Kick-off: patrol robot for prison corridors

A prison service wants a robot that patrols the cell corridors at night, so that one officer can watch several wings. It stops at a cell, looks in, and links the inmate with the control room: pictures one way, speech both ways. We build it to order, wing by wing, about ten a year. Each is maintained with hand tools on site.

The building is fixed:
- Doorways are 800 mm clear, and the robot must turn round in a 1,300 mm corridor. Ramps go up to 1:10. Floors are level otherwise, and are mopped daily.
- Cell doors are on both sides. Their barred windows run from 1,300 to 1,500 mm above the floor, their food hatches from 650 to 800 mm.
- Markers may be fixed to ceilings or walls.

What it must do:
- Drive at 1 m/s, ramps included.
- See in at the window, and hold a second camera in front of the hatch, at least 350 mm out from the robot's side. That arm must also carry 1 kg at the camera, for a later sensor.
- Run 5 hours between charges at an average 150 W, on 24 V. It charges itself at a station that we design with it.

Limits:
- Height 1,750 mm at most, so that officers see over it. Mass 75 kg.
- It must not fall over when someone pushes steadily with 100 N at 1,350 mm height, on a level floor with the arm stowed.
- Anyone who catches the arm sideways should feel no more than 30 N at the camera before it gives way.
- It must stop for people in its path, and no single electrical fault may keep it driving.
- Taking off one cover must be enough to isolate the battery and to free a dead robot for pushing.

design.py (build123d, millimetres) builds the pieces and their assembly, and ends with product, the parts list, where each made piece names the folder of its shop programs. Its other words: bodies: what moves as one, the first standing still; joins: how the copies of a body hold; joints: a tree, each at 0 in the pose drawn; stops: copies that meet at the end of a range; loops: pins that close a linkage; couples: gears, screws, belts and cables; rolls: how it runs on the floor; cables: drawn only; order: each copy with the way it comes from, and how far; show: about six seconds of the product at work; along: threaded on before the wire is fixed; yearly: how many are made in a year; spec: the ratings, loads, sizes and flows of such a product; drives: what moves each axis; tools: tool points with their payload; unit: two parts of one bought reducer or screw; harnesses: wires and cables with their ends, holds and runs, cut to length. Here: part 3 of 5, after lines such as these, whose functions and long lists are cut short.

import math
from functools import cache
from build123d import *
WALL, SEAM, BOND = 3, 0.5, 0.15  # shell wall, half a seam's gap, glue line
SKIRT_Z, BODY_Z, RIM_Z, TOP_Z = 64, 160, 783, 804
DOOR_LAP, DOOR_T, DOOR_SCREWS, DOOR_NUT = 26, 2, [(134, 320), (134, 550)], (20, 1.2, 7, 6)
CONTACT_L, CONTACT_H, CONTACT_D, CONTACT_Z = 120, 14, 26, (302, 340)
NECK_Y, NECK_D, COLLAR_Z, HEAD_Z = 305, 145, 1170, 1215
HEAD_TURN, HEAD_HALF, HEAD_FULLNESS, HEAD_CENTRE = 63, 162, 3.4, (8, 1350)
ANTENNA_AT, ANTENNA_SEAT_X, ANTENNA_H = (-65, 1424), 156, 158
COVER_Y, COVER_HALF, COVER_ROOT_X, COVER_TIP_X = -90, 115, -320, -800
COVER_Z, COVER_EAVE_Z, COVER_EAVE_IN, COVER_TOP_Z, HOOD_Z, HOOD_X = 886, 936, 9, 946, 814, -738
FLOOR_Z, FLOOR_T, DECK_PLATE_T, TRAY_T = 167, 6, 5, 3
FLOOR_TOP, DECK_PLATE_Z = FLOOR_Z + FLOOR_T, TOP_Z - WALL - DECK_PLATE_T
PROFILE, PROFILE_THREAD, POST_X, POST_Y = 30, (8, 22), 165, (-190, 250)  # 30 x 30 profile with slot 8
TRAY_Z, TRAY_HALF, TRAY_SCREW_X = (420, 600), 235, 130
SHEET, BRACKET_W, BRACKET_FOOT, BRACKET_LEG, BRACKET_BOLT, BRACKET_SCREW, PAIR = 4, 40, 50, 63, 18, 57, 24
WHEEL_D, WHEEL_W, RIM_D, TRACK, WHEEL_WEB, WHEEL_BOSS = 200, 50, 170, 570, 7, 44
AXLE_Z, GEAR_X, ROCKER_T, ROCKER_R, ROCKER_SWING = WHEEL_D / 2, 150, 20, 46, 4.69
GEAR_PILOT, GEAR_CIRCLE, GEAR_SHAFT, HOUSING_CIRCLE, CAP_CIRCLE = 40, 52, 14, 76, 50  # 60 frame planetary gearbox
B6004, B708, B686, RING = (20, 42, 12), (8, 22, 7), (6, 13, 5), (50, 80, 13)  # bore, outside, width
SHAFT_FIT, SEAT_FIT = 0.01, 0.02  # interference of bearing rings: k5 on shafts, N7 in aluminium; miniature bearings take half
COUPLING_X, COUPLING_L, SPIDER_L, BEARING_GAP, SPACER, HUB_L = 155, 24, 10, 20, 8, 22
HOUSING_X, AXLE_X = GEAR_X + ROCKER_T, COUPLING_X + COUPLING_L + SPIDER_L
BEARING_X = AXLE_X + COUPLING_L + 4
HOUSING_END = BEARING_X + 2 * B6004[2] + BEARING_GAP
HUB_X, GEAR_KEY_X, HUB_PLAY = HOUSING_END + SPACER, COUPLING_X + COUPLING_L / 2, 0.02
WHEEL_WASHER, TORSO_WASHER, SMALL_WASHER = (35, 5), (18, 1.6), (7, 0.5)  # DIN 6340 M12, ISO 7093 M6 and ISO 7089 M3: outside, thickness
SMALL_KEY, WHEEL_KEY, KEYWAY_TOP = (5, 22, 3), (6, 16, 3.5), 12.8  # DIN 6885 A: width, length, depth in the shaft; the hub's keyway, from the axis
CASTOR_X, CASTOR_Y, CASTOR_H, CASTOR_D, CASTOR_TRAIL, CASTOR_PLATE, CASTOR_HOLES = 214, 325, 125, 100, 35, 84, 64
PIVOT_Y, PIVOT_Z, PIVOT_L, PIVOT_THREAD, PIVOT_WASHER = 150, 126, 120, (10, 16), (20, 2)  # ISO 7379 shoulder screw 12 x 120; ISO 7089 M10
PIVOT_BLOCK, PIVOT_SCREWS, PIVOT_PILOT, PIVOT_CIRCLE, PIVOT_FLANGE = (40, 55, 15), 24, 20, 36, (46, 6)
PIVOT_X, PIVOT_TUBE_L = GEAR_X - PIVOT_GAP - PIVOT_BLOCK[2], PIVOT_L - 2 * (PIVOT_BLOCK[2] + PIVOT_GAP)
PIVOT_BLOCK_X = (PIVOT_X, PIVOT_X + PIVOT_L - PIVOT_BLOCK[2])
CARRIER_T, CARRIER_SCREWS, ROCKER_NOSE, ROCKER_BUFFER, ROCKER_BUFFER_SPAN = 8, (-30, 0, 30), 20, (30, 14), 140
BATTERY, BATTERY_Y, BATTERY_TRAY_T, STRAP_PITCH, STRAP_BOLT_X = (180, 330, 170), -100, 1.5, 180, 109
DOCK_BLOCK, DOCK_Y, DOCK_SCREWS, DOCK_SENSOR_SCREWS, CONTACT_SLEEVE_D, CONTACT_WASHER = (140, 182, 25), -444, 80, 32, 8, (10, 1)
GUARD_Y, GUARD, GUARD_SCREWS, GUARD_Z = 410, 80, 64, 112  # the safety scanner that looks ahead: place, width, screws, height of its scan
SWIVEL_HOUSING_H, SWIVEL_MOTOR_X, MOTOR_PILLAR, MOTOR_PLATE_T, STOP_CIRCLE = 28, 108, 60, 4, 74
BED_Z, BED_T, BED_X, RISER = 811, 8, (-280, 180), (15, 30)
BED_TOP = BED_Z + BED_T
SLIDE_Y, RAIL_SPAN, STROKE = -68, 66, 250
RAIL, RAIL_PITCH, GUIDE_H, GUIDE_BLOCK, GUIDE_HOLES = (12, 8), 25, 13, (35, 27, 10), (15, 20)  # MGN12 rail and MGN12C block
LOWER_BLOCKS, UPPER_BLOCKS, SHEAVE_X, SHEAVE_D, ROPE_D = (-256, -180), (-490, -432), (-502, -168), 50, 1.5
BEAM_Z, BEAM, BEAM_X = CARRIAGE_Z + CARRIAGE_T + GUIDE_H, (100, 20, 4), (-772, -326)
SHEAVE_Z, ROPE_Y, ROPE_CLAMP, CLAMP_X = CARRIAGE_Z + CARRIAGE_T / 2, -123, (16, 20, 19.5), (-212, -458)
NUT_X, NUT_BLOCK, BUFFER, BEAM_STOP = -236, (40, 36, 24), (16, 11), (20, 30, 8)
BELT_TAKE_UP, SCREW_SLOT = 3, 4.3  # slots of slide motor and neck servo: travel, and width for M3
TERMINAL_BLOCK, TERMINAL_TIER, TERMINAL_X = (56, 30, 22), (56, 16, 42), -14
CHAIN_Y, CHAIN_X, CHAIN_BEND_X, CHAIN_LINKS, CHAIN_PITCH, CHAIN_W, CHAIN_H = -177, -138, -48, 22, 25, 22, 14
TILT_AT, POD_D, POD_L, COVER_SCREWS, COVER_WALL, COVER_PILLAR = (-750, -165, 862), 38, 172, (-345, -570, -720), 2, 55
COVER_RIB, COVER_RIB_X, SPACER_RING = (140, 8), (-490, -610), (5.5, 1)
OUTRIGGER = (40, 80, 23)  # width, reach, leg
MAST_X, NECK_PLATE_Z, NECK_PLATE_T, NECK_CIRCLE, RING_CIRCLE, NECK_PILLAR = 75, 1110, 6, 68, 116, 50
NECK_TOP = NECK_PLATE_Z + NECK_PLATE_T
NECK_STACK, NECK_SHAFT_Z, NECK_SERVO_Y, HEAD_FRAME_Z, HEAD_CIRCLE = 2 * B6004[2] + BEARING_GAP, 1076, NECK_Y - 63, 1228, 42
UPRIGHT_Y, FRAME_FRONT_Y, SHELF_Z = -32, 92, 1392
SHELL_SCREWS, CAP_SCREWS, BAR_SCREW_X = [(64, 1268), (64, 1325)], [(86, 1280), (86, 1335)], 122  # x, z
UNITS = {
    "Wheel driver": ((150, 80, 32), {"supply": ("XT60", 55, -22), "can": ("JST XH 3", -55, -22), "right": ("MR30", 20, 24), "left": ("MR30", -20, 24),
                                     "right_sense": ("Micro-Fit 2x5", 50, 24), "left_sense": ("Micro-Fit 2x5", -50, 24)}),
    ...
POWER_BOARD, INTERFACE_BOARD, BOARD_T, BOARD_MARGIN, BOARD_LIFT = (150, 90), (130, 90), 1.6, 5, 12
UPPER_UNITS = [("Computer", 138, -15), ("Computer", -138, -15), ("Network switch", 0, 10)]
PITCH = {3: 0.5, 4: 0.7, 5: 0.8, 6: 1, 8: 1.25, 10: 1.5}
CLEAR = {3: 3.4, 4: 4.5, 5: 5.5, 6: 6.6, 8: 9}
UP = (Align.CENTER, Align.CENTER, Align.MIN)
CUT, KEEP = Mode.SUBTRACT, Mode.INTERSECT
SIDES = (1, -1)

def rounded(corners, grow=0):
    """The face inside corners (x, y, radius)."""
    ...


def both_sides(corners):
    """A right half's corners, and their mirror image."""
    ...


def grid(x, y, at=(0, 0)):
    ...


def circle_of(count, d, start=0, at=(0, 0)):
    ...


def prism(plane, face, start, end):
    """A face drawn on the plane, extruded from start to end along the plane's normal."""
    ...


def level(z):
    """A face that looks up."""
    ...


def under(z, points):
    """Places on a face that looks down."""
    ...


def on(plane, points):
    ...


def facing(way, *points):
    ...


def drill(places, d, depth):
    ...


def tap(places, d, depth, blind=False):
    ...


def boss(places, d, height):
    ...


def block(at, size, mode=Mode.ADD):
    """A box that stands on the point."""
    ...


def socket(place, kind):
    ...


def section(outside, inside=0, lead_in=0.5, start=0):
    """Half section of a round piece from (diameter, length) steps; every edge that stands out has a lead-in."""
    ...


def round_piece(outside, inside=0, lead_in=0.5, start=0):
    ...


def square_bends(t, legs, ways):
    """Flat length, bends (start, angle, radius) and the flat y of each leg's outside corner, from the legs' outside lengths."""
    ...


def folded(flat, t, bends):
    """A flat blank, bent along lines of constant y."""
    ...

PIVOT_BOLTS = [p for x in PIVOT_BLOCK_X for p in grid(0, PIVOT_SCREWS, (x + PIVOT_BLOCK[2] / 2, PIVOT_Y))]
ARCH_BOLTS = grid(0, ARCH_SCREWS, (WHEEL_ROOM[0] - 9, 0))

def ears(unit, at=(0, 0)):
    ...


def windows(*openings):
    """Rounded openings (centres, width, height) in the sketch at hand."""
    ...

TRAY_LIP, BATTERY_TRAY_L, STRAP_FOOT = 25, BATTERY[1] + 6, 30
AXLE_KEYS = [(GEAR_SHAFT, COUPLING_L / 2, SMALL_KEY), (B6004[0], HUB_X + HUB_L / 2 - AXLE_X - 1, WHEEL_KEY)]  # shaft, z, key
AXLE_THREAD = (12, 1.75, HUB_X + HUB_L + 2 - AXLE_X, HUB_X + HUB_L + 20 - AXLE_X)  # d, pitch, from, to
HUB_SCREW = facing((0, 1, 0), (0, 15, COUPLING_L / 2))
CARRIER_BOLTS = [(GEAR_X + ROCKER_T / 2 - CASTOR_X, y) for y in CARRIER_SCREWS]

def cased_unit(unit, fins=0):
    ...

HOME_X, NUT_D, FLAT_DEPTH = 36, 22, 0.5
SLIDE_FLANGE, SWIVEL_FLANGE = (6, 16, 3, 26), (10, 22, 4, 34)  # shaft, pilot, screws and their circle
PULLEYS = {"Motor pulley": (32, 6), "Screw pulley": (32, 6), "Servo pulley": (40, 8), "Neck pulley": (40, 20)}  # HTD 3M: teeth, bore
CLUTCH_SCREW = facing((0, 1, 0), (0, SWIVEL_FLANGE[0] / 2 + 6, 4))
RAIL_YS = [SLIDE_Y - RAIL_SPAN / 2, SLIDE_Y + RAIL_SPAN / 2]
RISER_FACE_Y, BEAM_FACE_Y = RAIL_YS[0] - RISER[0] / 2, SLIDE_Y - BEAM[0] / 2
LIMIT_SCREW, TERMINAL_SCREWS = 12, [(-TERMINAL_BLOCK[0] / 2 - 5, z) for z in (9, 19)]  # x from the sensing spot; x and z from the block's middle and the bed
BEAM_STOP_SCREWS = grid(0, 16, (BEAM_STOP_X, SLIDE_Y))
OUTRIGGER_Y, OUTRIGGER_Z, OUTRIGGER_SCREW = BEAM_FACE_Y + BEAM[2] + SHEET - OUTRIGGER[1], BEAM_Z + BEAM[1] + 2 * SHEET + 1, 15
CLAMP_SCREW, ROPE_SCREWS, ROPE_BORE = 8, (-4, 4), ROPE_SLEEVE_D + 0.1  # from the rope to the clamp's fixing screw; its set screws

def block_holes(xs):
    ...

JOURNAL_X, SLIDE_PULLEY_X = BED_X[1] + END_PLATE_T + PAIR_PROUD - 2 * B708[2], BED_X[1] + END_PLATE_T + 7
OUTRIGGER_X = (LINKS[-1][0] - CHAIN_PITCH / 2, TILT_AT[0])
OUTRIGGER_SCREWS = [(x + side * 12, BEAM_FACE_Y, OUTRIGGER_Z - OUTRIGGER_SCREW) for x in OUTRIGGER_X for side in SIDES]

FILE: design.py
def make_beam():
    w, h, t = BEAM
    with BuildPart() as part:
        block((sum(BEAM_X) / 2, SLIDE_Y, 0), (BEAM_X[1] - BEAM_X[0], w, h))
        block((sum(BEAM_X) / 2, SLIDE_Y, t), (BEAM_X[1] - BEAM_X[0], w - 2 * t, h), CUT)
        drill(on(level(t), block_holes(UPPER_BLOCKS)), CLEAR[3], t)
        drill(on(level(t), BEAM_STOP_SCREWS), CLEAR[5], t)
        tap([Pos(x, COVER_Y, t) for x in COVER_SCREWS], 4, t)
        drill(facing((0, -1, 0), *[(x, y, z - BEAM_Z) for x, y, z in OUTRIGGER_SCREWS]), CLEAR[4], t)
        tap(facing((0, -1, 0), (CLAMP_X[1], BEAM_FACE_Y, SHEAVE_Z + SHEAVE_D / 2 + CLAMP_SCREW - BEAM_Z)), 4, t)
    return part.part


def make_cover_rib():
    """It is bonded under the cover's crown and stands on the beam's flanges; its y is the height."""
    foot, eave = BEAM_Z + BEAM[1], (COVER_HALF - COVER_WALL - COVER_EAVE_IN, COVER_EAVE_Z - COVER_WALL - BOND)
    with BuildPart() as part:
        with BuildSketch():
            with BuildLine():
                Polyline((-eave[0], eave[1] - foot), (-eave[0], 0), (eave[0], 0), (eave[0], eave[1] - foot))
                ThreePointArc((eave[0], eave[1] - foot), (0, COVER_TOP_Z - COVER_WALL - BOND - foot), (-eave[0], eave[1] - foot))
            make_face()
            Rectangle(COVER_RIB[0], 100, mode=KEEP)
            windows(([(SLIDE_Y - COVER_Y, 0)], 64, 40))
        extrude(amount=COVER_RIB[1])
    return part.part


def outrigger_blank():
    w, reach, leg = OUTRIGGER
    length, bends, legs = square_bends(SHEET, (reach, leg), (1,))
    with BuildSketch() as flat:
        RectangleRounded(w, length, 3, align=(Align.CENTER, Align.MIN))
        with Locations(*grid(24, 22, (0, TILT_AT[1] - OUTRIGGER_Y))):
            Circle(CLEAR[3] / 2, mode=CUT)
    return flat.sketch, SHEET, bends


def make_outrigger():
    with BuildPart() as part:
        add(folded(*outrigger_blank()))
        tap([Pos(0, CHAIN_Y - OUTRIGGER_Y, SHEET)], 3, SHEET)
        tap(facing((0, 1, 0), *[(side * 12, OUTRIGGER[1], OUTRIGGER_SCREW) for side in SIDES]), 4, SHEET)
    return part.part


def make_chain_link():
    """Outer cheeks round the first pin, inner cheeks with the next link's pins, and two cross bars."""
    half, middle, bar = CHAIN_W / 2, CHAIN_PITCH / 2, 9
    with BuildPart() as part:
        for x, y in ((bar / 2, half), (CHAIN_PITCH - bar / 2, half - 2.1)):
            with BuildSketch(Plane.XZ.offset(-y)):
                with Locations((x, 0)):
                    SlotOverall(CHAIN_H + bar, CHAIN_H)
            extrude(amount=2)
        block((middle, half / 2, -CHAIN_H / 2), (bar, half, CHAIN_H))
        block((middle, 0, 1.5 - CHAIN_H / 2), (bar, CHAIN_W - 8.2, CHAIN_H - 3), CUT)
        boss(facing((0, 1, 0), (CHAIN_PITCH, half - 2.1, 0)), 4.9, 2.1)
        drill(facing((0, 1, 0), (0, half, 0)), 5, 2)
        mirror(about=Plane.XZ)
    return part.part


def make_chain_end():
    with BuildPart() as part:
        add(make_chain_link())
        drill([Pos(CHAIN_PITCH / 2, 0, 0)], CLEAR[3], CHAIN_H)
        drill([Pos(CHAIN_PITCH / 2, 0, CHAIN_H)], 6.2, CHAIN_H)
    return part.part


def make_slide_buffer():
    return round_piece([(4, 6), BUFFER], 0, 0.5, -6)


LIMIT_T = 7
LIMIT_SOCKET = (Plane((-9, -1, LIMIT_T / 2), x_dir=(1, 0, 0), z_dir=(0, -1, 0)).location, "JST PH 3")
TERMINAL_IN = (Plane((TERMINAL_BLOCK[0] / 2, 7, 14), x_dir=(0, 0, 1), z_dir=(1, 0, 0)).location, "JST XH 6")
TERMINAL_TIER_Y = TERMINAL_BLOCK[1] - TERMINAL_TIER[1] / 2
TERMINAL_OUT = (Pos(0, TERMINAL_TIER_Y, TERMINAL_TIER[2] + 3), "JST XH 6")


def make_limit_sensor():
    """It lies on the riser's side, with its origin on the screw, and looks up at the guide blocks."""
    with BuildPart() as part:
        block((7 - LIMIT_SCREW, 0, 0), (22, 10, LIMIT_T))
        drill([Pos(0, 0, LIMIT_T)], CLEAR[3], LIMIT_T)
        socket(*LIMIT_SOCKET)
    return part.part


def make_terminal_block():
    """It lies on the riser's far side, behind the slide motor."""
    length, _, height = TERMINAL_BLOCK
    with BuildPart() as part:
        block((0, TERMINAL_BLOCK[1] / 2, 3), TERMINAL_BLOCK)
        block((0, TERMINAL_TIER_Y, 3), TERMINAL_TIER)
        block((-length / 2, 1, 3), (20, 2, height))
        drill(facing((0, 1, 0), *[(x, 2, z) for x, z in TERMINAL_SCREWS]), CLEAR[3], 2)
        socket(*TERMINAL_IN)
        socket(*TERMINAL_OUT)
    return part.part


# ---------------------------------------------------------------- camera pod, about the tilt axis (y)
SERVO_TOP = OUTRIGGER_Z - SHEET - TILT_AT[2]
TILT_SOCKET = (Plane((20, 0, SERVO_TOP - 8), x_dir=(0, 1, 0), z_dir=(1, 0, 0)).location, "JST PH 4")
HORN_Y, HORN_T, YOKE_Y = 21, 3.9, 25.5  # HORN_Y and YOKE_Y are outer faces
POD_CAMERA_L, POD_LENS, POD_SCREW = 28, 20, 6  # from the pod's tip


def make_tilt_servo():
    with BuildPart() as part:
        block((0, 0, -12), (40, 34, SERVO_TOP + 12))
        fillet(part.edges().filter_by(Axis.Y).group_by(Axis.Z)[0], 6)
        drill(facing((0, 1, 0), (0, 17, 0)), 8.1, 34)
        tap(on(level(SERVO_TOP), grid(24, 22)), 3, 8)
        socket(*TILT_SOCKET)
    return part.part


def make_tilt_horn():
    """Horn, shaft and idler."""
    with BuildPart() as part:
        revolve(section([(22, HORN_T), (8, 2 * (HORN_Y - HORN_T)), (22, HORN_T)], 0, 0, -HORN_Y))
        tap(on(level(HORN_Y), grid(15, 0)), 3, 2 * HORN_Y)
    return part.part


def make_camera_pod():
    with BuildPart() as part:
        revolve(section([(POD_D, POD_L - 30)], [(30.4, POD_CAMERA_L), (28, POD_L - POD_CAMERA_L - 36), (0, 6)], 1, -POD_L))
        add(prism(Plane.XZ, rounded(both_sides([(16, -34, 2), (12, 12, 11)])), -YOKE_Y, YOKE_Y))
        block((0, 0, -24), (50, 2 * HORN_Y, 50), CUT)
        drill(facing((0, 1, 0), (7.5, YOKE_Y, 0), (-7.5, YOKE_Y, 0)), CLEAR[3], 2 * YOKE_Y)
        drill(facing((-1, 0, 0), (-POD_D / 2, 0, POD_LENS - POD_L)), 15, 10)  # lens opening
        drill(facing((-1, 0, 0), (-POD_D / 2, 0, POD_SCREW - POD_L)), CLEAR[3], 10)
        drill(facing((-1, 0, 0), (-POD_D / 2, 0, POD_SCREW - POD_L)), 7, 1)
        drill(facing((0, -1, 0), (0, -POD_D / 2, -45)), 14, 12)  # cable way
    return part.part


POD_SOCKET = (Pos(0, 0, POD_CAMERA_L), "JST PH 4")


def make_pod_camera():
    with BuildPart() as part:
        revolve(section([(30.2, POD_CAMERA_L)]))
        drill(facing((-1, 0, 0), (-15.1, 0, POD_LENS)), 12, 3)
        tap(facing((-1, 0, 0), (-15.1, 0, POD_SCREW)), 3, 7)
        socket(*POD_SOCKET)
    return part.part


# ---------------------------------------------------------------- neck and head frame
NECK = (0, NECK_Y)
NECK_SERVO_SCREWS = grid(26, 30, (31, 0))
NECK_SOCKET = (Plane((-13, 0, 22), x_dir=(0, 1, 0), z_dir=(-1, 0, 0)).location, "JST PH 4")
NECK_THREAD, NECK_FLAT = (20, 1, 0, 12), (13, 10)  # d, pitch, from, to; start and length of the set screw's flat
NECK_PIN, NECK_PIN_Z, NECK_PIN_Y, NECK_STOP_Y, NECK_BORE, NECK_BODY_D = (8, 20), NECK_TOP + NECK_STACK + 8, 7.5, -6.4, 13, 32
NECK_PIN_HOLE = facing((0, 1, 0), (0, NECK_BODY_D / 2, NECK_PIN_Z - NECK_SHAFT_Z))


def make_neck_plate():
    top = level(NECK_PLATE_T)
    servo_y = NECK_SERVO_Y - NECK_Y
    with BuildPart() as part:
        with BuildSketch():
            add(rounded([(54, -88, 6), (56, -45, 15), (94, -20, 8), (94, 20, 8), (20, 68, 12), (-20, 68, 12), (-94, 20, 8), (-94, -20, 8), (-56, -42, 15), (-20, -50, 10), (-20, -88, 6)]))
            Circle(25.1, mode=CUT)
            with Locations((0, servo_y)):
                Circle(7, mode=CUT)
                with Locations(*NECK_SERVO_SCREWS):  # the servo slides to tension the belt
                    SlotCenterToCenter(BELT_TAKE_UP, SCREW_SLOT, rotation=90, mode=CUT)
        extrude(amount=NECK_PLATE_T)
        drill(on(top, grid(2 * MAST_X, 0)), CLEAR[8], NECK_PLATE_T)
        tap(on(top, circle_of(4, NECK_CIRCLE, 45)), 5, NECK_PLATE_T)
        tap(on(top, circle_of(3, RING_CIRCLE, 90)), 4, NECK_PLATE_T)
    return part.part


def make_neck_housing():
    with BuildPart() as part:
        seat = B6004[1] - SEAT_FIT
        revolve(section([(50, 3), (80, 6), (54, NECK_STACK + 6)], [(seat, B6004[2] + 3), (36, BEARING_GAP), (seat, 2 * B6004[2])], start=-3))
        block((0, NECK_STOP_Y + 30, NECK_STACK + 1), (60, 60, 20), CUT)  # what is left stops the shaft's pin at 95 degrees each way
        drill(on(level(6), circle_of(4, NECK_CIRCLE, 45)), CLEAR[5], 6)
    return part.part


def make_neck_shaft():
    shoulder, top = NECK_TOP + NECK_STACK - NECK_SHAFT_Z, HEAD_FRAME_Z - NECK_SHAFT_Z
    with BuildPart() as part:
        revolve(section([(20, 12), (18.4, 2), (B6004[0] + SHAFT_FIT, shoulder - 14), (26, 1), (NECK_BODY_D, top - shoulder - 8), (52, 7)], NECK_BORE))
        drill(NECK_PIN_HOLE, NECK_PIN[0], NECK_BODY_D / 2)
        block((B6004[0] / 2, 0, NECK_FLAT[0]), (2 * FLAT_DEPTH, 12, NECK_FLAT[1]), CUT)
        tap(on(level(top), circle_of(4, HEAD_CIRCLE, 45)), 4, 7)
    return part.part


def make_neck_servo():
    with BuildPart() as part:
        with BuildSketch():
            with Locations((18, 0)):
                RectangleRounded(62, 40, 4)
        extrude(amount=41)
        drill(under(0, [(0, 0)]), 8.1, 15)
        tap(under(0, NECK_SERVO_SCREWS), 3, 8)
        socket(*NECK_SOCKET)
    return part.part


ENCODER_Y, RADIO_Z, DEPTH_Y, TAG_Y, SIDE_CAMERA_X = 60, 1276, 76, 40, 78
CORRIDOR_Y, CORRIDOR_SCREWS, CORRIDOR_FOOT, CORRIDOR_DIP = 80, 48, 2.5, 15  # on top of the shelf, it sees over the light bar down to 55 degrees


def head_frame_blank():
    reach = FRAME_FRONT_Y - UPRIGHT_Y
    length, bends, legs = square_bends(SHEET, (reach, SHELF_Z - HEAD_FRAME_Z, reach), (1, 1))
    base, upright, shelf = (lambda y: FRAME_FRONT_Y - y), (lambda z: legs[1] + z - HEAD_FRAME_Z), (lambda y: legs[2] + y - UPRIGHT_Y)
    with BuildSketch() as flat:
        add(rounded(both_sides([(63, 0, 14), (63, upright(1242), 4), (95, upright(1270), 6), (95, length, 10)])))
        with Locations((0, base(0))):
            Circle(8, mode=CUT)
        with Locations(*circle_of(4, HEAD_CIRCLE, 45, (0, base(0))), *[(side * x, upright(z)) for x, z in SHELL_SCREWS + CAP_SCREWS for side in SIDES]):
            Circle(CLEAR[4] / 2, mode=CUT)
        with Locations(*grid(120, 0, (0, shelf(DEPTH_Y))), *grid(36, 0, (0, shelf(TAG_Y))), *grid(2 * SIDE_CAMERA_X, 16, (0, shelf(-6)))):
            Circle(CLEAR[3] / 2, mode=CUT)
        windows(([(0, shelf(1))], 44, 42))  # the driver's way to the shaft's screws
    return flat.sketch, SHEET, bends


def make_head_frame():
    """Its origin is the middle of the base's front edge, and its +y points to the back of the head."""
    with BuildPart() as part:
        add(folded(*head_frame_blank()))
        tap(under(0, ears("Video encoder", (0, FRAME_FRONT_Y - ENCODER_Y))), 4, SHEET)
        tap(on(level(SHELF_Z - HEAD_FRAME_Z), grid(CORRIDOR_SCREWS, 0, (0, FRAME_FRONT_Y - CORRIDOR_Y))), 3, SHEET)
        tap(facing((0, 1, 0), *[(x, FRAME_FRONT_Y - UPRIGHT_Y, z) for x, z in ears("Radio", (0, RADIO_Z - HEAD_FRAME_Z))]), 4, SHEET)
    return part.part


# size, screw spacing (x, y), lenses (place, way, diameter) and where the lead leaves (place, way); each stands on its fixing face
CAMERAS = {
    "Depth camera": ((180, 32, 34), (120, 0), [((x, 16, 17), (0, 1, 0), 14) for x in (-45, 10, 35)], ((-40, 0, 34), (0, 0, 1))),
    "Tag reader": ((50, 50, 28), (36, 0), [((0, 8, 28), (0, 0, 1), 18)], ((0, -25, 14), (0, -1, 0))),
    "Side camera": ((28, 28, 44), (0, 16), [((14, 0, 32), (1, 0, 0), 16)], ((0, 0, 44), (0, 0, 1))),
}


def camera(name):
    size, screws, lenses, lead = CAMERAS[name]
    with BuildPart() as part:
        with BuildSketch():
            RectangleRounded(*size[:2], 3)
        extrude(amount=size[2])
        for at, way, d in lenses:
            boss(facing(way, at), d, 10)
            drill(facing(way, Vector(at) + Vector(way) * 10), d - 4, 2)
        tap(under(0, grid(*screws)), 3, 8)
    return part.part


CORRIDOR_LEAD = ((18, -6, 18), (1, 0, 0))


def make_corridor_camera():
    lens = Location((0, 6, 16), (-90 - CORRIDOR_DIP, 0, 0))
    with BuildPart() as part:
        for width, height in ((36, 30), (CORRIDOR_SCREWS + 10, CORRIDOR_FOOT)):
            with BuildSketch():
                RectangleRounded(width, 24, 3)
            extrude(amount=height)
        boss([lens], 22, 36)
        drill([lens * Pos(0, 0, 36)], 18, 2)
        drill(on(level(CORRIDOR_FOOT), grid(CORRIDOR_SCREWS, 0)), CLEAR[3], CORRIDOR_FOOT)
    return part.part


def make_radio():
    with BuildPart() as part:
        add(cased_unit("Radio"))
        for side in SIDES:
            boss(facing((side, 0, 0), (side * 37, -14, 7)), 6, 5)
    return part.part


def make_antenna():
    """Its bulkhead lies along x, and it bears on the mount at x = 0."""
    with BuildPart() as part:
        boss(facing((-1, 0, 0), (0, 0, 0)), 6.35, 24)
        boss(facing((1, 0, 0), (0, 0, 0)), 12, 13)
        with Locations((7.5, 0, 0)):
            Cylinder(4.5, 40, align=UP)
            Cone(4.4, 2.2, ANTENNA_H, align=UP)
        fillet(part.edges().sort_by(Axis.Z)[-1], 1.5)
    return part.part


# ---------------------------------------------------------------- standard parts
def hexagon(flats, z=0):
    with BuildSketch(level(z)) as sketch:
        RegularPolygon(flats / 2, 6, major_radius=False)
    return sketch.sketch


def hex_socket(z, flats, depth):
    extrude(hexagon(flats, z), amount=-depth, mode=CUT)


SCREW_KINDS = {"Cap screw": "ISO4762", "Button screw": "ISO7380", "Countersunk screw": "ISO10642", "Set screw": "ISO4026", "Tapping screw": "TAPPING"}


def screw_size(name):
    kind, size = name.rsplit(" ", 1)
    return (kind, *map(float, size.lstrip("M").split("x")))


def make_screw(name):
    kind, d, length = screw_size(name)
    cap = {3: 5.5, 4: 7, 5: 8.5, 6: 10, 8: 13}.get(d, 0) / 2
    head = {"Cap screw": [(d / 2, 0), (cap, 0), (cap, 0.9 * d), (0.9 * cap, d)],
            "Button screw": [(d / 2, 0), (0.95 * d, 0), (0.95 * d, 0.08 * d), (0.8 * d, 0.3 * d), (0.42 * d, 0.55 * d)],
            "Countersunk screw": [(d / 2, -0.62 * d), (1.12 * d, 0)], "Set screw": [(d / 2, 0)],
            "Tapping screw": [(d / 2, 0), (0.95 * d, 0), (0.95 * d, 0.48 * d), (0.64 * d, 0.83 * d)]}[kind]
    with BuildPart() as part:
        with BuildSketch(Plane.XZ):
            Polygon((0, -length), (0.38 * d, -length), (d / 2, 0.12 * d - length), *head, (0, head[-1][1]), align=None)
        revolve()
        hex_socket(head[-1][1], {"Cap screw": 0.8, "Set screw": 0.5}.get(kind, 0.62) * d, 0.4 * d)
    return part.part


def nut(d, flats, height):
    with BuildPart() as part:
        extrude(hexagon(flats), amount=height)
        revolve(section([(flats * 1.16, height)], 0, flats * 0.085), mode=KEEP)
        drill([Pos(0, 0, height)], d, height)
    return part.part


def pillar(length, stud=0):
    """A hexagon spacer, M4."""
    with BuildPart() as part:
        extrude(hexagon(8), amount=length)
        tap([Pos(0, 0, length)], 4, 12)
        if stud:
            boss(under(0, [(0, 0)]), 4, stud)
        else:
            tap(under(0, [(0, 0)]), 4, 12)
    return part.part


def make_slot_nut():
    """For slot 8; its origin lies on the profile's face."""
    with BuildPart() as part:
        add(prism(Plane.YZ, rounded(both_sides([(5.5, -7.2), (7.8, -4.9), (7.8, -2.2), (3.9, -2.2), (3.9, -0.6)])), -10, 10))
        tap([Location()], 6, 8)
    return part.part


def inner_ring(size):
    bore, outside, width = size
    return round_piece([(bore + 0.32 * (outside - bore), width)], bore, 0)


def outer_ring(size):
    """With its seals, which lie 0.3 below its faces."""
    bore, outside, width = size
    lip, land = bore + 0.32 * (outside - bore) + 0.1, bore + 0.7 * (outside - bore)
    return round_piece([(outside, width)], [(land, 0.3), (lip, width - 0.6), (land, 0.3)], 0)


def dowel(d, length):
    """ISO 2338, m6."""
    return round_piece([(d + SHAFT_FIT, length)], 0, d / 10)


def make_deck_screw():
    with BuildPart() as part:
        revolve(section([(8, 20), (13, 1.5)], 0, 0.3, -20))
        hex_socket(1.5, 4, 4)
    return part.part


def edging(way, t):
    """A U-section strip round a cable way in a plate t thick."""
    _, w, h = way
    with BuildPart() as part:
        for grow, z, height, mode in ((1.5, -1, t + 2, Mode.ADD), (2, 0, t, CUT), (0, 0, t, Mode.ADD), (-1, -1, t + 2, CUT)):
            with BuildSketch(level(z)):
                RectangleRounded(w + 2 * grow, h + 2 * grow, min(w, h) / 4 + grow)
            extrude(amount=height, mode=mode)
    return part.part


def make_tie_mount():
    with BuildPart() as part:
        Box(12, 12, 1.2, align=UP)
        Box(9, 5, 4, align=UP)
        block((0, 0, 1.2), (5, 5, 1.6), CUT)
    return part.part


# ---------------------------------------------------------------- list of pieces
ALU, ALU_SHEET, EXTRUDED, STEEL_SHEET, SHAFT_STEEL, ACETAL = "aluminium 6061-T6", "aluminium 5052-H32", "aluminium 6063-T6", "steel DC01", "steel C45", "acetal (POM)"
BLACK, WHITE, ANODISED = "black paint", "white paint", "#1c1c1e anodised"
MADE = [
    ("ABS", BLACK, ["Right skirt", "Left skirt", "Right body shell", "Left body shell", "Arm cover"]),
    ("ABS", WHITE, ["Right waist", "Left waist", "Deck panel", "Deck pad"]),
    ("ABS", "black plastic", ["Shell block", "Dock block", "Cover rib", "Floor cover", "Battery cover"]),
    ("PA12", "black plastic", ["Wheel arch"]),
    ("PA12", BLACK, ["Tail cover", "Service door", "Right torso", "Left torso", "Head shell", "Camera pod"]),
    ("PA12", WHITE, ["Collar", "Right cap", "Left cap", "Light bar"]),
    ("PA12", "dark grey paint", ["Right ear bezel", "Left ear bezel"]),
    ("PA12", "#3f9fd8 paint", ["Right antenna mount", "Left antenna mount"]),
    ("PC", "black plastic", ["Visor"]),  # visor, panes and window are tinted, and the cameras see through them
    ("acrylic", "#3a3632 plastic", ["Ear pane"]),
    ("acrylic", "#c9c7c0 plastic", ["Dock window"]),
    (ACETAL, "black plastic", ["Neck ring", "Sheave"]),
    ("copper", "copper", ["Dock contact"]),
    ("FR4", "green plastic", ["Power board", "Interface board"]),
    (ALU, "aluminium", ["Floor plate", "Deck plate", "Right rocker", "Left rocker", "Pivot tube", "Pivot block", "Axle housing", "Axle cap", "Outer spacer", "Wheel", "Castor carrier", "Castor spacer",
                        "Swivel housing", "Swivel motor plate", "Neck plate", "Neck housing", "Riser", "Rope clamp", "Beam stop", "Nut block"]),
    ("stainless steel 303", "steel", ["Sheave eccentric"]),
    (ALU, ANODISED, ["Swivel hub", "Bed", "End plate", "Nose plate", "Screw cap", "Motor steady", "Carriage"]),
    (ALU_SHEET, "aluminium", ["Lower tray", "Upper tray", "Head frame"]),
    (EXTRUDED, "aluminium", ["Post", "Cross rail", "Side rail", "Mast post"]),
    (EXTRUDED, ANODISED, ["Beam"]),
    (ALU_SHEET, ANODISED, ["Shell bracket", "Outrigger"]),
    (STEEL_SHEET, BLACK, ["Battery tray", "Battery strap"]),
    (SHAFT_STEEL, "blackened steel", ["Axle", "Neck shaft", "Inner spacer", "Hub spacer"]),
]
PIECES = {name: {"folder": name.lower().replace(" ", "_"), "material": material, "finish": finish} for material, finish, names in MADE for name in names}
for piece in ("Right waist", "Left waist"):
    PIECES[piece]["inside"] = "black plastic"  # the bare sheet, seen through the scanner slot

def threads(places, d, depth, male=False, pitch=None):
    return [{"male": male, "d": d, "pitch": pitch or PITCH[d], "from": tuple(p.position), "to": tuple((p * Pos(0, 0, -depth)).position)} for p in places]


def buy(name, what, finish, grams, thread_list=None, material=None):
    PIECES[name] = {"bought": what, "finish": finish, "grams": grams, **({"threads": thread_list} if thread_list else {}), **({"material": material} if material else {})}


for piece, (d, pitch, start, end) in (("Axle", AXLE_THREAD), ("Neck shaft", NECK_THREAD)):
    PIECES[piece]["threads"] = threads([Pos(0, 0, end)], d, end - start, True, pitch)
for piece, what in {"Bearing 6004 inner ring": "BEARING 6004", "Bearing 6004 outer ring": "BEARING 6004", "Bearing 686 inner ring": "BEARING 686", "Bearing 686 outer ring": "BEARING 686",
                    "Pivot washer": "ISO7089 M10", "Pivot nut": "ISO7040 M10", "Lock nut M8": "ISO7040 M8", "Washer M3": "ISO7089 M3", "Contact washer": "ISO7089 M5", "Clinch nut": "CLINCH M4",
                    "Swivel stop pin": "ISO2338 10x16", "Home pin": "ISO2338 8x12", "Neck stop pin": "ISO2338 8x20", "End dowel": "ISO2338 5x14",
                    "Lock nut M5": "ISO7040 M5", "Wheel nut": "ISO7040 M12", "Neck nut": "ISO4035 M20x1", "Screw nut": "ISO4035 M8x1", "Board standoff": f"STANDOFF M3x{BOARD_LIFT}"}.items():
    PIECES[piece] = {"bought": what}
GEARMOTOR = "brushless motor 24 V 150 W 3000 rpm with planetary gearbox 25:1, spring-applied brake 1 N m with cable release and 1024-line encoder, IP54"
SWIVEL_GEARMOTOR, SLIDE_SERVO = "DC motor 24 V 20 W 3000 rpm with planetary gearbox 100:1 for 15 N m, spring-applied brake 0.1 N m and encoder", "DC servo motor 24 V 40 W 0.16 N m with encoder"
NECK_SERVO, TILT_SERVO = "RS-485 bus servo 12 V 200:1, 6 N m stall, absolute encoder", "RS-485 bus servo 12 V 200:1, 6 N m stall, absolute encoder, with horn and idler"
CASTOR, BALL_SCREW, GUIDE, CHAIN = "swivel castor 100 mm, 100 kg", "ball screw 12 x 5 with flanged nut", "linear guide MGN12", "energy chain 22 x 14, pitch 25"
buy("Wheel gearbox", GEARMOTOR, "steel", 870, threads(on(level(0), circle_of(4, GEAR_CIRCLE, 45)), 5, 10))
buy("Gearbox shaft", GEARMOTOR, "steel", 80)
buy("Wheel motor", GEARMOTOR, BLACK, 950)
buy("Wheel brake", GEARMOTOR, "zinc steel", 300)
buy("Wheel encoder", GEARMOTOR, "black plastic", 40)
buy("Coupling hub", "steel jaw coupling hub size 14, long, bore 14 with keyway", "steel", 112, threads(HUB_SCREW, 4, 8), SHAFT_STEEL)
buy("Coupling spider", "jaw coupling spider size 14, 64 Shore D", "green plastic", 4, material="TPU")
buy("Coupling key", "parallel key DIN 6885 A 5 x 5 x 22", "steel", 4, material=SHAFT_STEEL)
buy("Wheel key", "parallel key DIN 6885 A 6 x 6 x 16", "steel", 4, material=SHAFT_STEEL)
buy("Wheel washer", "hardened washer DIN 6340 M12", "blackened steel", 33)
buy("Torso washer", "large washer ISO 7093 M6", "zinc steel", 3)
buy("Frame washer", "large washer ISO 7093 M8, 300 HV", "zinc steel", 6)
buy("Tyre", "polyurethane tyre 200 x 50 x 170, for bonding", "dark grey rubber", 520, material="rubber")
buy("Castor plate", CASTOR, "zinc steel", 260)
buy("Castor fork", CASTOR, "zinc steel", 300)
buy("Castor wheel", CASTOR, "grey rubber", 280)
buy("Pivot screw", "hardened shoulder screw ISO 7379 12 x 120, M10", "steel", 132, threads([Location()], *PIVOT_THREAD, True))
buy("Pivot bush", "flanged plain bush ISO 3547 12 x 14 x 17, bronze with PTFE lining", "bronze", 7, material="phosphor bronze")
buy("Rocker buffer", "self-adhesive rubber buffer 30 x 14", "black rubber", 12, material="rubber")
buy("Brake release", "turn-to-lock pull knob for two Bowden cables, M22, with two positive-opening NC contacts", "red plastic", 65, threads([Location()], 22, 17, True, 1))
buy("Slot nut", "T-slot nut M6 with spring ball, slot 8", "zinc steel", 11, threads([Pos(0, 0, -0.6)], 6, 6.6))
buy("Contact sleeve", "brass spacer sleeve 5.3 x 8 x 25", "brass", 6, material="brass C360")
buy("Strap pad", "self-adhesive EPDM foam pad 20 x 25 x 6", "black rubber", 0.5, material="foam")
buy("Deck screw", "ultra-low head socket screw M8 x 20", "blackened steel", 8, threads([Location()], 8, 20, True))
for piece, length in (("Tray edging", 540), ("Deck edging", 488), ("Small edging", 110), ("Floor edging", 110)):
    buy(piece, f"rubber grommet strip, {length} mm long", "black rubber", length / 100, material="rubber")
buy("Spacer ring", "steel spacer ring 3.2 x 5.5 x 1", "steel", 0.1)
buy("Panel spacer", "nylon spacer 4.3 x 12 x 3", "white plastic", 0.4, material="PA6")
buy("Door nut", "bonding nut M4 on a 20 mm base", "zinc steel", 4, threads([Pos(0, 0, DOOR_NUT[1] + DOOR_NUT[3])], 4, DOOR_NUT[1] + DOOR_NUT[3]))
buy("Tie mount", "self-adhesive cable tie mount 12 x 12", "black plastic", 0.3, material="PA6")
buy("Battery", "LiFePO4 battery pack 24 V 40 Ah with protection board, 30 A fuse, thermistor and remote on-off input", "#27456e plastic", 11000)
buy("Breaker", "two-pole battery circuit breaker and isolator switch 25 A", "black plastic", 120)
buy("Contactor", "DC contactor 50 A, coil 24 V with suppressor, 1 NC mirror contact", "black plastic", 190)
buy("Safety relay", "two-channel safety relay 24 V with stop and scanner inputs, contactor feedback and monitored reset", "yellow plastic", 180)
buy("Converter", "DC converter 24 V to 12 V 10 A", "aluminium", 330)
buy("Wheel driver", "dual brushless motor driver 24 V 2 x 15 A with brake outputs, CAN", ANODISED, 450)
buy("Arm driver", "dual DC servo driver 24 V 2 x 5 A with brake output, CAN", ANODISED, 200)
buy("Computer", "fanless computer 24 V 35 W", ANODISED, 1300)
buy("Network switch", "Ethernet switch 12 V", "grey paint", 140)
buy("Speaker", "amplified speaker 12 V 5 W", "black plastic", 220)
buy("Fan", "fan 80 mm 12 V 1.5 W with finger guards", "black plastic", 90)
buy("Fan filter", "self-adhesive fan filter 80 mm with clip-in mat", "black plastic", 12)
buy("Safety scanner", "safety laser scanner 24 V 6 W with two OSSD outputs, IP65", "yellow paint", 500, threads(under(0, grid(GUARD_SCREWS, 0)), 5, 9))
buy("Laser scanner", "laser scanner 270 degrees 12 V", "#1f5f9e paint", 210, threads(under(0, grid(40, 0)), 3, 7))
buy("Sonar", "twin ultrasonic range sensor 12 V, RS-485", "dark grey plastic", 20)
buy("Dock sensor", "infrared docking sensor", "black plastic", 10)
for piece, finish in (("Red beacon", "#d3140c plastic"), ("Blue beacon", "#123f9c plastic")):
    buy(piece, f"{piece.lower()} lamp LED 12 V 2 W", finish, 130, threads(under(0, grid(0, 30, (-16, 0))), 3, 8))
for piece, what, finish in (("Stop button", "latching emergency stop switch, 2 NC", "red plastic"), ("Reset button", "push button switch, 1 NO", "steel"), ("Key switch", "key switch, 1 NO", "steel")):
    buy(piece, what + ", 22 mm", finish, 45, threads([Location()], 22, 17, True, 1))
buy("Control nut", "panel nut M22 x 1", "steel", 6, threads([Pos(0, 0, 5)], 22, 5, pitch=1))
for piece, what, masses in (("Swivel", "crossed roller bearing RB5013 sealed", (80, 190)), ("Bearing 708", "angular contact bearing 708", (3.5, 8.5))):
    for ring, grams in zip(("inner", "outer"), masses):
        buy(f"{piece} {ring} ring", what, "steel", grams, material="bearing steel 100Cr6")
for piece, what, grams, shaft_grams, (_, _, screw, circle) in (("Swivel motor", SWIVEL_GEARMOTOR, 560, 30, SWIVEL_FLANGE), ("Slide motor", SLIDE_SERVO, 500, 9, SLIDE_FLANGE)):
    buy(piece, what, BLACK, grams, threads(on(level(0), circle_of(4, circle, 45)), screw, 2 * screw))
    buy(piece + " shaft", what, "steel", shaft_grams)
buy("Swivel pulley", "timing pulley HTD 5M 60 teeth, bored and drilled to order", "aluminium", 390, material=ALU)
buy("Swivel pinion", "timing pulley HTD 5M 20 teeth on a slip hub set to 2 N m, bore 10 with keyway", "steel", 130, threads(CLUTCH_SCREW, 4, 6))
buy("Swivel key", "parallel key DIN 6885 A 3 x 3 x 20", "steel", 1.4, material=SHAFT_STEEL)
buy("Swivel belt", "timing belt HTD 425-5M-15", "black rubber", 24, material="rubber")
for piece, (teeth, bore) in PULLEYS.items():
    buy(piece, f"timing pulley HTD 3M {teeth} teeth, bore {bore}", "aluminium", teeth - 10, threads(facing((1, 0, 0), (bore / 2 + 5.5, 0, 4)), 4, 5.5), ALU)
for piece, length in (("Slide belt", 243), ("Neck belt", 246)):
    buy(piece, f"timing belt HTD {length}-3M-9", "black rubber", length / 40, material="rubber")
buy("Motor pillar", f"hexagon spacer M4 x {MOTOR_PILLAR}, female", "zinc steel", 18, threads([Pos(0, 0, MOTOR_PILLAR), *under(0, [(0, 0)])], 4, 12))
for piece, length, stud in (("Neck pillar", NECK_PILLAR, 6), ("Cover pillar", COVER_PILLAR, 4)):
    buy(piece, f"hexagon spacer M4 x {length}, male-female", "zinc steel", 20, threads([Pos(0, 0, length)], 4, 12) + threads([Location()], 4, stud, True))
buy("Home sensor", "inductive sensor M8, NPN, 2 mm range", "steel", 15, threads([Pos(0, 0, 32)], 8, 32, True, 1))
buy("Sensor nut", "thin sensor lock nut M8 x 1", "steel", 3, threads([Pos(0, 0, 4)], 8, 4, pitch=1))
buy("Limit sensor", "inductive limit sensor, flat, NPN, 4 mm range", "yellow plastic", 5)
buy("Bed rail", GUIDE, "steel", 290)
buy("Carriage rail", GUIDE, "steel", 240)
buy("Guide block", GUIDE, "steel", 34, threads(on(level(GUIDE_H), grid(*GUIDE_HOLES)), 3, 3.5))
buy("Ball screw", BALL_SCREW, "steel", 400, threads([Pos(0, 0, SLIDE_PULLEY_X)], 8, 8, True, 1))
buy("Ball nut", BALL_SCREW, "steel", 75)
buy("Slide buffer", "urethane buffer 16 x 11 with M4 stud", "black rubber", 4, threads([Location()], 4, 6, True))
buy("Rope sleeve", "copper swage sleeve 5 x 16 for 1.5 mm wire rope", "copper", 2.5, material="copper")
buy("Terminal block", "six-way plug-in junction block 3 A", "green plastic", 30)
buy("Chain link", CHAIN, "black plastic", 3, material="PA6")
buy("Chain end", CHAIN, "black plastic", 3, material="PA6")
buy("Tilt servo", TILT_SERVO, "black plastic", 120, threads(on(level(SERVO_TOP), grid(24, 22)), 3, 8))
buy("Tilt horn", TILT_SERVO, "aluminium", 10, threads(on(level(HORN_Y), grid(15, 0)) + under(-HORN_Y, grid(15, 0)), 3, HORN_T))
buy("Pod camera", "side-looking USB camera 5 V", "black plastic", 45, threads(facing((-1, 0, 0), (-15.1, 0, POD_SCREW)), 3, 7))
buy("Neck servo", NECK_SERVO, "black plastic", 120, threads(under(0, NECK_SERVO_SCREWS), 3, 8))
buy("Neck servo shaft", NECK_SERVO, "steel", 17)
for piece, what, grams in (("Depth camera", "depth camera with microphones", 220), ("Tag reader", "infrared ceiling tag camera", 70), ("Side camera", "wide-angle camera", 35)):
    buy(piece, what + ", USB 5 V", "dark grey plastic", grams, threads(under(0, grid(*CAMERAS[piece][1])), 3, 8))
buy("Corridor camera", "colour camera, USB 5 V", "dark grey plastic", 110)
buy("Video encoder", "network video and audio encoder 12 V with lamp output", "aluminium", 140)
buy("Radio", "two-antenna wireless bridge 12 V", "aluminium", 70)
buy("Antenna", "rod antenna 2.4 GHz on an SMA bulkhead", "black plastic", 22, threads(facing((1, 0, 0), (0, 0, 0)), 6.35, 24, True, 0.7))
buy("Antenna nut", "SMA bulkhead nut 1/4-36", "brass", 1, threads([Pos(0, 0, 2.4)], 6.35, 2.4, pitch=0.7))

# ---------------------------------------------------------------- where each copy sits, in the order of assembly
# Threads in metal that have no lock nut get medium thread-locker
PLACES, BODIES, JOINS, JOINTS, STOPS = {}, {"base": []}, [], [], []
ABOVE, BELOW, AHEAD, ASTERN, RIGHT, LEFT = (0, 0, 1), (0, 0, -1), (0, 1, 0), (0, -1, 0), (1, 0, 0), (-1, 0, 0)


def numbers(vector, digits=2):
    return [round(v, digits) + 0.0 for v in vector]


def heading(place, way=ABOVE):
    return numbers((place * Pos(*way)).position - place.position, 6)


def place_of(copy):
    piece, _, number = copy.rpartition("-")
    return PLACES[piece][int(number) - 1]


def along_x(x, y, z, side=1):
    return Plane((side * x, y, z), x_dir=(0, side, 0), z_dir=(side, 0, 0)).location


def joint(name, kind, parent, at, axis, moves=None, **words):
    JOINTS.append({"name": name, "type": kind, "on": parent, "moves": moves or name, "at": list(at), "axis": list(axis), **words})


HEAD_AT = Location((*NECK, 0), (0, 0, HEAD_TURN))
FRONT_RAIL_Y, REAR_RAIL_Y, RAIL_LEVELS = POST_Y[1] - PROFILE / 2, POST_Y[0] + PROFILE / 2, [z - PROFILE / 2 for z in TRAY_Z]
# Tie mounts: the copy they are stuck to, the way its face looks, the way the wires run, their height over the face, and the places by name
MOUNTS = [
    ("Floor plate-1", ABOVE, AHEAD, 6, {f"{name} {spot}": (side * 136, y, FLOOR_TOP) for side, name in ((1, "right"), (-1, "left"))
                                        for spot, y in (("fore", 275), ("middle", 175), ("axle", -20), ("aft", -220), ("rear", -350))}),
    ("Battery tray-1", AHEAD, ABOVE, 9, {f"{name} motor tie": (side * 45, BATTERY_Y + BATTERY_TRAY_L / 2, FLOOR_TOP + 16) for side, name in ((1, "right"), (-1, "left"))}),
    ("Dock block-1", AHEAD, RIGHT, 7, {"dock block": (25, DOCK_Y + DOCK_BLOCK[2], sum(CONTACT_Z) / 2)}),
    ("Post-2", LEFT, ABOVE, 6, {"right post": (POST_X - PROFILE / 2, POST_Y[1] + 9, 290)}),
    ("Post-4", RIGHT, ABOVE, 6, {"left post": (PROFILE / 2 - POST_X, POST_Y[1] + 9, 290)}),
    ("Computer-1", LEFT, AHEAD, 6, {"computer side": (UPPER_UNITS[0][1] - UNITS["Computer"][0][0] / 2, -72, TRAY_Z[1] + 48)}),
    ("Cross rail-1", AHEAD, ABOVE, 7, {"dock tie": (80, REAR_RAIL_Y, RAIL_LEVELS[0])}),
    ("Cross rail-2", ASTERN, ABOVE, 9, {name: (x, FRONT_RAIL_Y, RAIL_LEVELS[0]) for name, x in (("battery tie", -100), ("left wheel tie", -45), ("floor lower tie", 0), ("right wheel tie", 45), ("guard tie", 65), ("key tie", 85))}),
    ("Cross rail-3", AHEAD, ABOVE, 7, {name: (x, REAR_RAIL_Y, RAIL_LEVELS[1]) for name, x in (("scanner tie", -70), ("computer tie", -30), ("swivel tie", 45))}),
    ("Cross rail-4", ASTERN, ABOVE, 7, {name: (x, FRONT_RAIL_Y, RAIL_LEVELS[1]) for name, x in (("low voltage tie", -100), ("floor upper tie", 0), ("CAN tie", 45), ("stop tie", 100))}),
    ("Lower tray-1", ABOVE, AHEAD, 7, {name: (x, y, TRAY_Z[0] + TRAY_T) for name, x, y in (("tray tail", 0, -270), ("stop rear", 108, -60), ("stop front", 108, 150), ("guard lane", 92, 60), ("main tie", -100, 120))}),
    ("Upper tray-1", ABOVE, AHEAD, 7, {name: (x, y, TRAY_Z[1] + TRAY_T) for name, x, y in (("under swivel", 0, -100), ("tray top", -46, -70), ("home tie", 30, -70))}),
    ("Upper tray-1", BELOW, AHEAD, 7, {"tray underside": (-110, 110, TRAY_Z[1])}),
    ("Deck plate-1", ABOVE, RIGHT, 6, {name: (x, 205, TOP_Z - WALL) for name, x in (("right deck", 130), ("left deck", -130))}),
    ("Deck plate-1", BELOW, RIGHT, 6, {"deck rear": (100, -35, DECK_PLATE_Z)}),
    ("Deck plate-1", BELOW, AHEAD, 6, {"deck middle": (0, 60, DECK_PLATE_Z), "deck spine": (0, 180, DECK_PLATE_Z)}),
    ("Mast post-1", LEFT, ABOVE, 7, {"right mast": (MAST_X - PROFILE / 2, NECK_Y, 935)}),
    ("Mast post-2", RIGHT, ABOVE, 6, {"left mast": (PROFILE / 2 - MAST_X, NECK_Y, 935)}),
    ("Mast post-2", ASTERN, ABOVE, 6, {"left mast back": (-MAST_X, NECK_Y - PROFILE / 2, 935)}),
    ("Bed-1", ABOVE, RIGHT, 7, {name: (x, y, BED_TOP) for name, x, y in (("over swivel", -58, -142), ("bed lane", -130, -142), ("back lane", -55, -117), ("motor lane", 31, -117), ("chain start", CHAIN_X - 8, CHAIN_Y))}),
    ("Riser-1", AHEAD, RIGHT, 6, {"riser side": (70, RAIL_YS[1] + RISER[0] / 2, BED_TOP + 12)}),
    ("Beam-1", ABOVE, RIGHT, 6, {name: (x, SLIDE_Y, BEAM_Z + BEAM[2]) for name, x in (("beam root", -476), ("beam tip", -635))}),
    ("Outrigger-1", ABOVE, RIGHT, 7, {"chain finish": (OUTRIGGER_X[0] - 14, CHAIN_Y, OUTRIGGER_Z)}),
    ("Tilt servo-1", ASTERN, (1, 0, 1), 5.5, {"servo side": (TILT_AT[0] + 7, TILT_AT[1] - 17, TILT_AT[2] + 34)}),
    ("Head frame-1", heading(HEAD_AT, AHEAD), ABOVE, 8, {"head tie": tuple((HEAD_AT * Pos(0, UPRIGHT_Y + SHEET, 1340)).position)}),
]
TIES = {}


class Bench:
    """One sub-assembly: it names the copies, notes their bodies and joins, and keeps its steps."""

    def __init__(self, name, body="base"):
        self.name, self.body, self.steps = name, body, []

    def copy(self, piece, place, body=None):
        PLACES.setdefault(piece, []).append(place)
        name = f"{piece}-{len(PLACES[piece])}"
        BODIES.setdefault(body or self.body, []).append(name)
        return name

    def step(self, names, way, travel):
        self.steps.append({"put": names, **({"from": list(way), "travel": travel} if self.steps else {})})
        for host, face, along, height, spots in MOUNTS:
            if host in names:
                body = next(body for body, members in BODIES.items() if host in members)
                mounts = [self.copy("Tie mount", Plane(spot, x_dir=along, z_dir=face).location, body) for spot in spots.values()]
                JOINS.extend([mount, host, "glue"] for mount in self.step(mounts, face, 25))
                TIES.update({name: {"tie": mount, "at": numbers(Vector(spot) + Vector(face) * height), "along": list(along)} for mount, (name, spot) in zip(mounts, spots.items())})
        return names

    def put(self, piece, *places, way=None, travel=60, body=None, join=None):
        """Copies that come along their own z, unless a way is given; gives the first one's name."""
        batches = {}
        for place in places:
            batches.setdefault(tuple(way or heading(place)), []).append(self.copy(piece, place, body))
        names = [name for each_way, batch in batches.items() for name in self.step(batch, each_way, travel)]
        JOINS.extend([name, *join] for name in names if join)
        return names[0]

    def unit(self, parts, way=ABOVE, travel=60):
        return self.step([self.copy(*part) for part in parts], way, travel)

    def screw(self, piece, places, body=None, travel=0):
        kind, d, length = screw_size(piece)
        PIECES[piece] = {"bought": f"{SCREW_KINDS[kind]} {piece.split()[-1]}", "finish": "blackened steel"}
        return self.put(piece, *places, travel=travel or length + 2, body=body)

    def bearing(self, piece, place, inner_body, outer_body, way, travel=60):
        return self.unit([(piece + " inner ring", place, inner_body), (piece + " outer ring", place, outer_body)], way, travel)

    def pulley(self, piece, place, body, way):
        self.put(piece, place, way=way, travel=35, body=body)
        self.screw("Set screw M4x6", [place * p for p in facing(RIGHT, (PULLEYS[piece][1] / 2 + 5.5, 0, 4))], body)

    def belt(self, piece, place):
        self.steps.append({"put": [self.copy(piece, place)], "in_place": "wound"})  # an endless belt, slipped on together with its small pulley

    def edge(self, piece, places):
        self.steps.append({"put": [self.copy(piece, place) for place in places], "in_place": "threaded"})  # an open strip, pushed onto the edge all round

    def cased(self, unit, place, travel=30, screw="Button screw M4x6"):
        self.put(unit, place, travel=travel)
        self.screw(screw, [place * Pos(x, y, 2) for x, y in ears(unit)], travel=travel)

    def add(self, other, way=ABOVE, travel=100):
        self.steps.append({"group": other.name, "steps": other.steps})
        self.step(["@" + other.name], way, travel)


def drive_unit(side, name):
    at, turns, rocks = lambda x: along_x(x, 0, AXLE_Z, side), name + " wheel", name + " rocker"
    outboard, inboard = (side, 0, 0), (-side, 0, 0)
    keyed = lambda x, shaft, key: at(x) * Pos(shaft / 2 - key[2], 0, 0)
    motor = Bench(name + " gearmotor", rocks)
    tail = at(GEAR_X) * Rot(0, 0, 90 - 90 * side)
    set_screw = HUB_SCREW[0] * Pos(0, 0, -2 - HUB_PLAY / 2)
    motor.unit([("Gearbox shaft", at(GEAR_X), turns), ("Wheel gearbox", at(GEAR_X)), ("Wheel motor", tail), ("Wheel brake", tail), ("Wheel encoder", tail)])
    motor.put("Coupling key", keyed(GEAR_KEY_X, GEAR_SHAFT, SMALL_KEY), way=(0, side, 0), body=turns)
    motor.put("Coupling hub", at(COUPLING_X), body=turns)
    motor.screw("Set screw M4x6", [at(COUPLING_X) * set_screw], turns)
    motor.put("Coupling spider", at(COUPLING_X + COUPLING_L), body=turns)
    axle = Bench(name + " axle", turns)
    shaft = axle.put("Axle", at(AXLE_X))
    rings = [axle.bearing("Bearing 6004", at(BEARING_X), turns, rocks, outboard, 100)]
    axle.put("Inner spacer", at(BEARING_X + B6004[2]), travel=90)
    axle.put("Outer spacer", at(BEARING_X + B6004[2]), travel=90, body=rocks)
    rings.append(axle.bearing("Bearing 6004", at(HOUSING_END - B6004[2]), turns, rocks, outboard, 70))
    axle.put("Coupling key", keyed(AXLE_X + AXLE_KEYS[0][1], GEAR_SHAFT, SMALL_KEY), way=(0, side, 0))
    hub = axle.put("Coupling hub", at(AXLE_X + COUPLING_L) * Rot(180, 0, 0))
    axle.screw("Set screw M4x6", [place_of(hub) * set_screw])
    housing = Bench(name + " axle housing", rocks)
    tube = housing.put("Axle housing", at(HOUSING_X))
    housing.add(axle, outboard, 90)
    JOINS.extend(pair for inner, outer in rings for pair in ([inner, shaft, "press"], [outer, tube, "press"]))
    housing.put("Axle cap", at(HOUSING_END))
    housing.screw("Button screw M3x8", [at(HOUSING_END + 3) * Pos(*p) for p in circle_of(4, CAP_CIRCLE, 45)])
    wheel = Bench(name + " wheel and tyre", turns)
    wheel.put("Tyre", at((TRACK - WHEEL_W) / 2), way=inboard, join=(wheel.put("Wheel", at(HUB_X)), "glue"))
    unit = Bench(name + " drive", rocks)
    unit.put(rocks.capitalize(), at(GEAR_X))
    unit.add(motor, inboard, 50)
    unit.screw("Cap screw M5x20", [at(HOUSING_X - 8) * Pos(*p) for p in circle_of(4, GEAR_CIRCLE, 45)])
    unit.add(housing, outboard, 40)
    unit.screw("Cap screw M6x20", [at(HOUSING_X + 8) * Pos(*p) for p in circle_of(4, HOUSING_CIRCLE)])
    unit.put("Hub spacer", at(HOUSING_END), body=turns)
    unit.put("Wheel key", keyed(AXLE_X + AXLE_KEYS[1][1], B6004[0], WHEEL_KEY), way=(0, side, 0), body=turns)
    unit.add(wheel, outboard)
    unit.put("Wheel washer", at(HUB_X + HUB_L), body=turns)
    unit.put("Wheel nut", at(HUB_X + HUB_L + WHEEL_WASHER[1]), body=turns)
    return unit


def fit_castor(bench, at, name, parent):
    fork, wheel, axle = name + " fork", name + " castor wheel", (at[0], at[1] - CASTOR_TRAIL, CASTOR_D / 2)
    bench.unit([("Castor plate", Pos(*at)), ("Castor fork", Pos(*at), fork), ("Castor wheel", along_x(*axle), wheel)], BELOW)
    joint(fork, "hinge", parent, (*at, CASTOR_H - 15), ABOVE)
    joint(wheel, "hinge", fork, axle, LEFT)


def fit_rocker(robot, side, name):
    rocks, at = name + " rocker", lambda x: along_x(x, PIVOT_Y, PIVOT_Z, side)
    turned, castor = Rot(180, 0, 0), (side * CASTOR_X, CASTOR_Y)
    joint(rocks, "hinge", "base", (side * (GEAR_X + 8), PIVOT_Y, PIVOT_Z), RIGHT, range=[-ROCKER_SWING, ROCKER_SWING], holds_by="load")  # it follows ramps and sills
    joint(name + " wheel", "hinge", rocks, (side * (BEARING_X + B6004[2] / 2), 0, AXLE_Z), LEFT)
    unit, pivot = drive_unit(side, name), Bench(name + " pivot", rocks)
    tube = pivot.put("Pivot tube", at(GEAR_X))
    pivot.put("Pivot bush", at(GEAR_X), way=(-side, 0, 0), travel=20, join=(tube, "press"))
    pivot.put("Pivot bush", at(GEAR_X + PIVOT_TUBE_L) * turned, way=(side, 0, 0), travel=20, join=(tube, "press"))
    unit.add(pivot, (side, 0, 0), 30)
    unit.screw("Cap screw M5x20", [at(HOUSING_X + PIVOT_FLANGE[1]) * Pos(*p) for p in circle_of(4, PIVOT_CIRCLE, 45)])
    carrier = Location((*castor, CASTOR_H), (0, 0, 90 - 90 * side))
    unit.put("Castor carrier", carrier)
    unit.screw("Countersunk screw M6x20", [carrier * Pos(*p, CARRIER_T) for p in CARRIER_BOLTS])
    fit_castor(unit, castor, "front " + name, rocks)
    unit.screw("Button screw M8x12", under(CASTOR_H - 4, grid(CASTOR_HOLES, CASTOR_HOLES, castor)), travel=CASTOR_H)
    unit.body = "base"
    for x, way in zip(PIVOT_BLOCK_X, (-side, side)):
        unit.put("Pivot block", at(x), way=(way, 0, 0), travel=20)
    unit.put("Pivot screw", at(PIVOT_X), travel=140)
    unit.put("Pivot washer", at(PIVOT_X) * turned, travel=20)
    unit.put("Pivot nut", at(PIVOT_X - PIVOT_WASHER[1]) * turned, travel=20)
    for way, p in zip(SIDES, grid(0, ROCKER_BUFFER_SPAN, (side * (GEAR_X + ROCKER_T / 2), PIVOT_Y))):
        buffer = robot.put("Rocker buffer", *under(FLOOR_Z, [p]), join=("Floor plate-1", "glue"))
        STOPS.append({"joint": rocks, "at": way * ROCKER_SWING, "between": [rocks.capitalize() + "-1", buffer]})
    robot.add(unit, BELOW)
    robot.screw("Countersunk screw M6x20", [Pos(side * x, y, FLOOR_TOP) for x, y in PIVOT_BOLTS])
    robot.put("Wheel arch", Location((0, 0, FLOOR_TOP), (0, 0, 90 - 90 * side)))
    robot.screw("Button screw M4x8", [Pos(side * x, y, FLOOR_TOP + 2.5) for x, y in ARCH_BOLTS])


DOCK = Plane((0, DOCK_Y, FLOOR_TOP), x_dir=LEFT, z_dir=AHEAD)
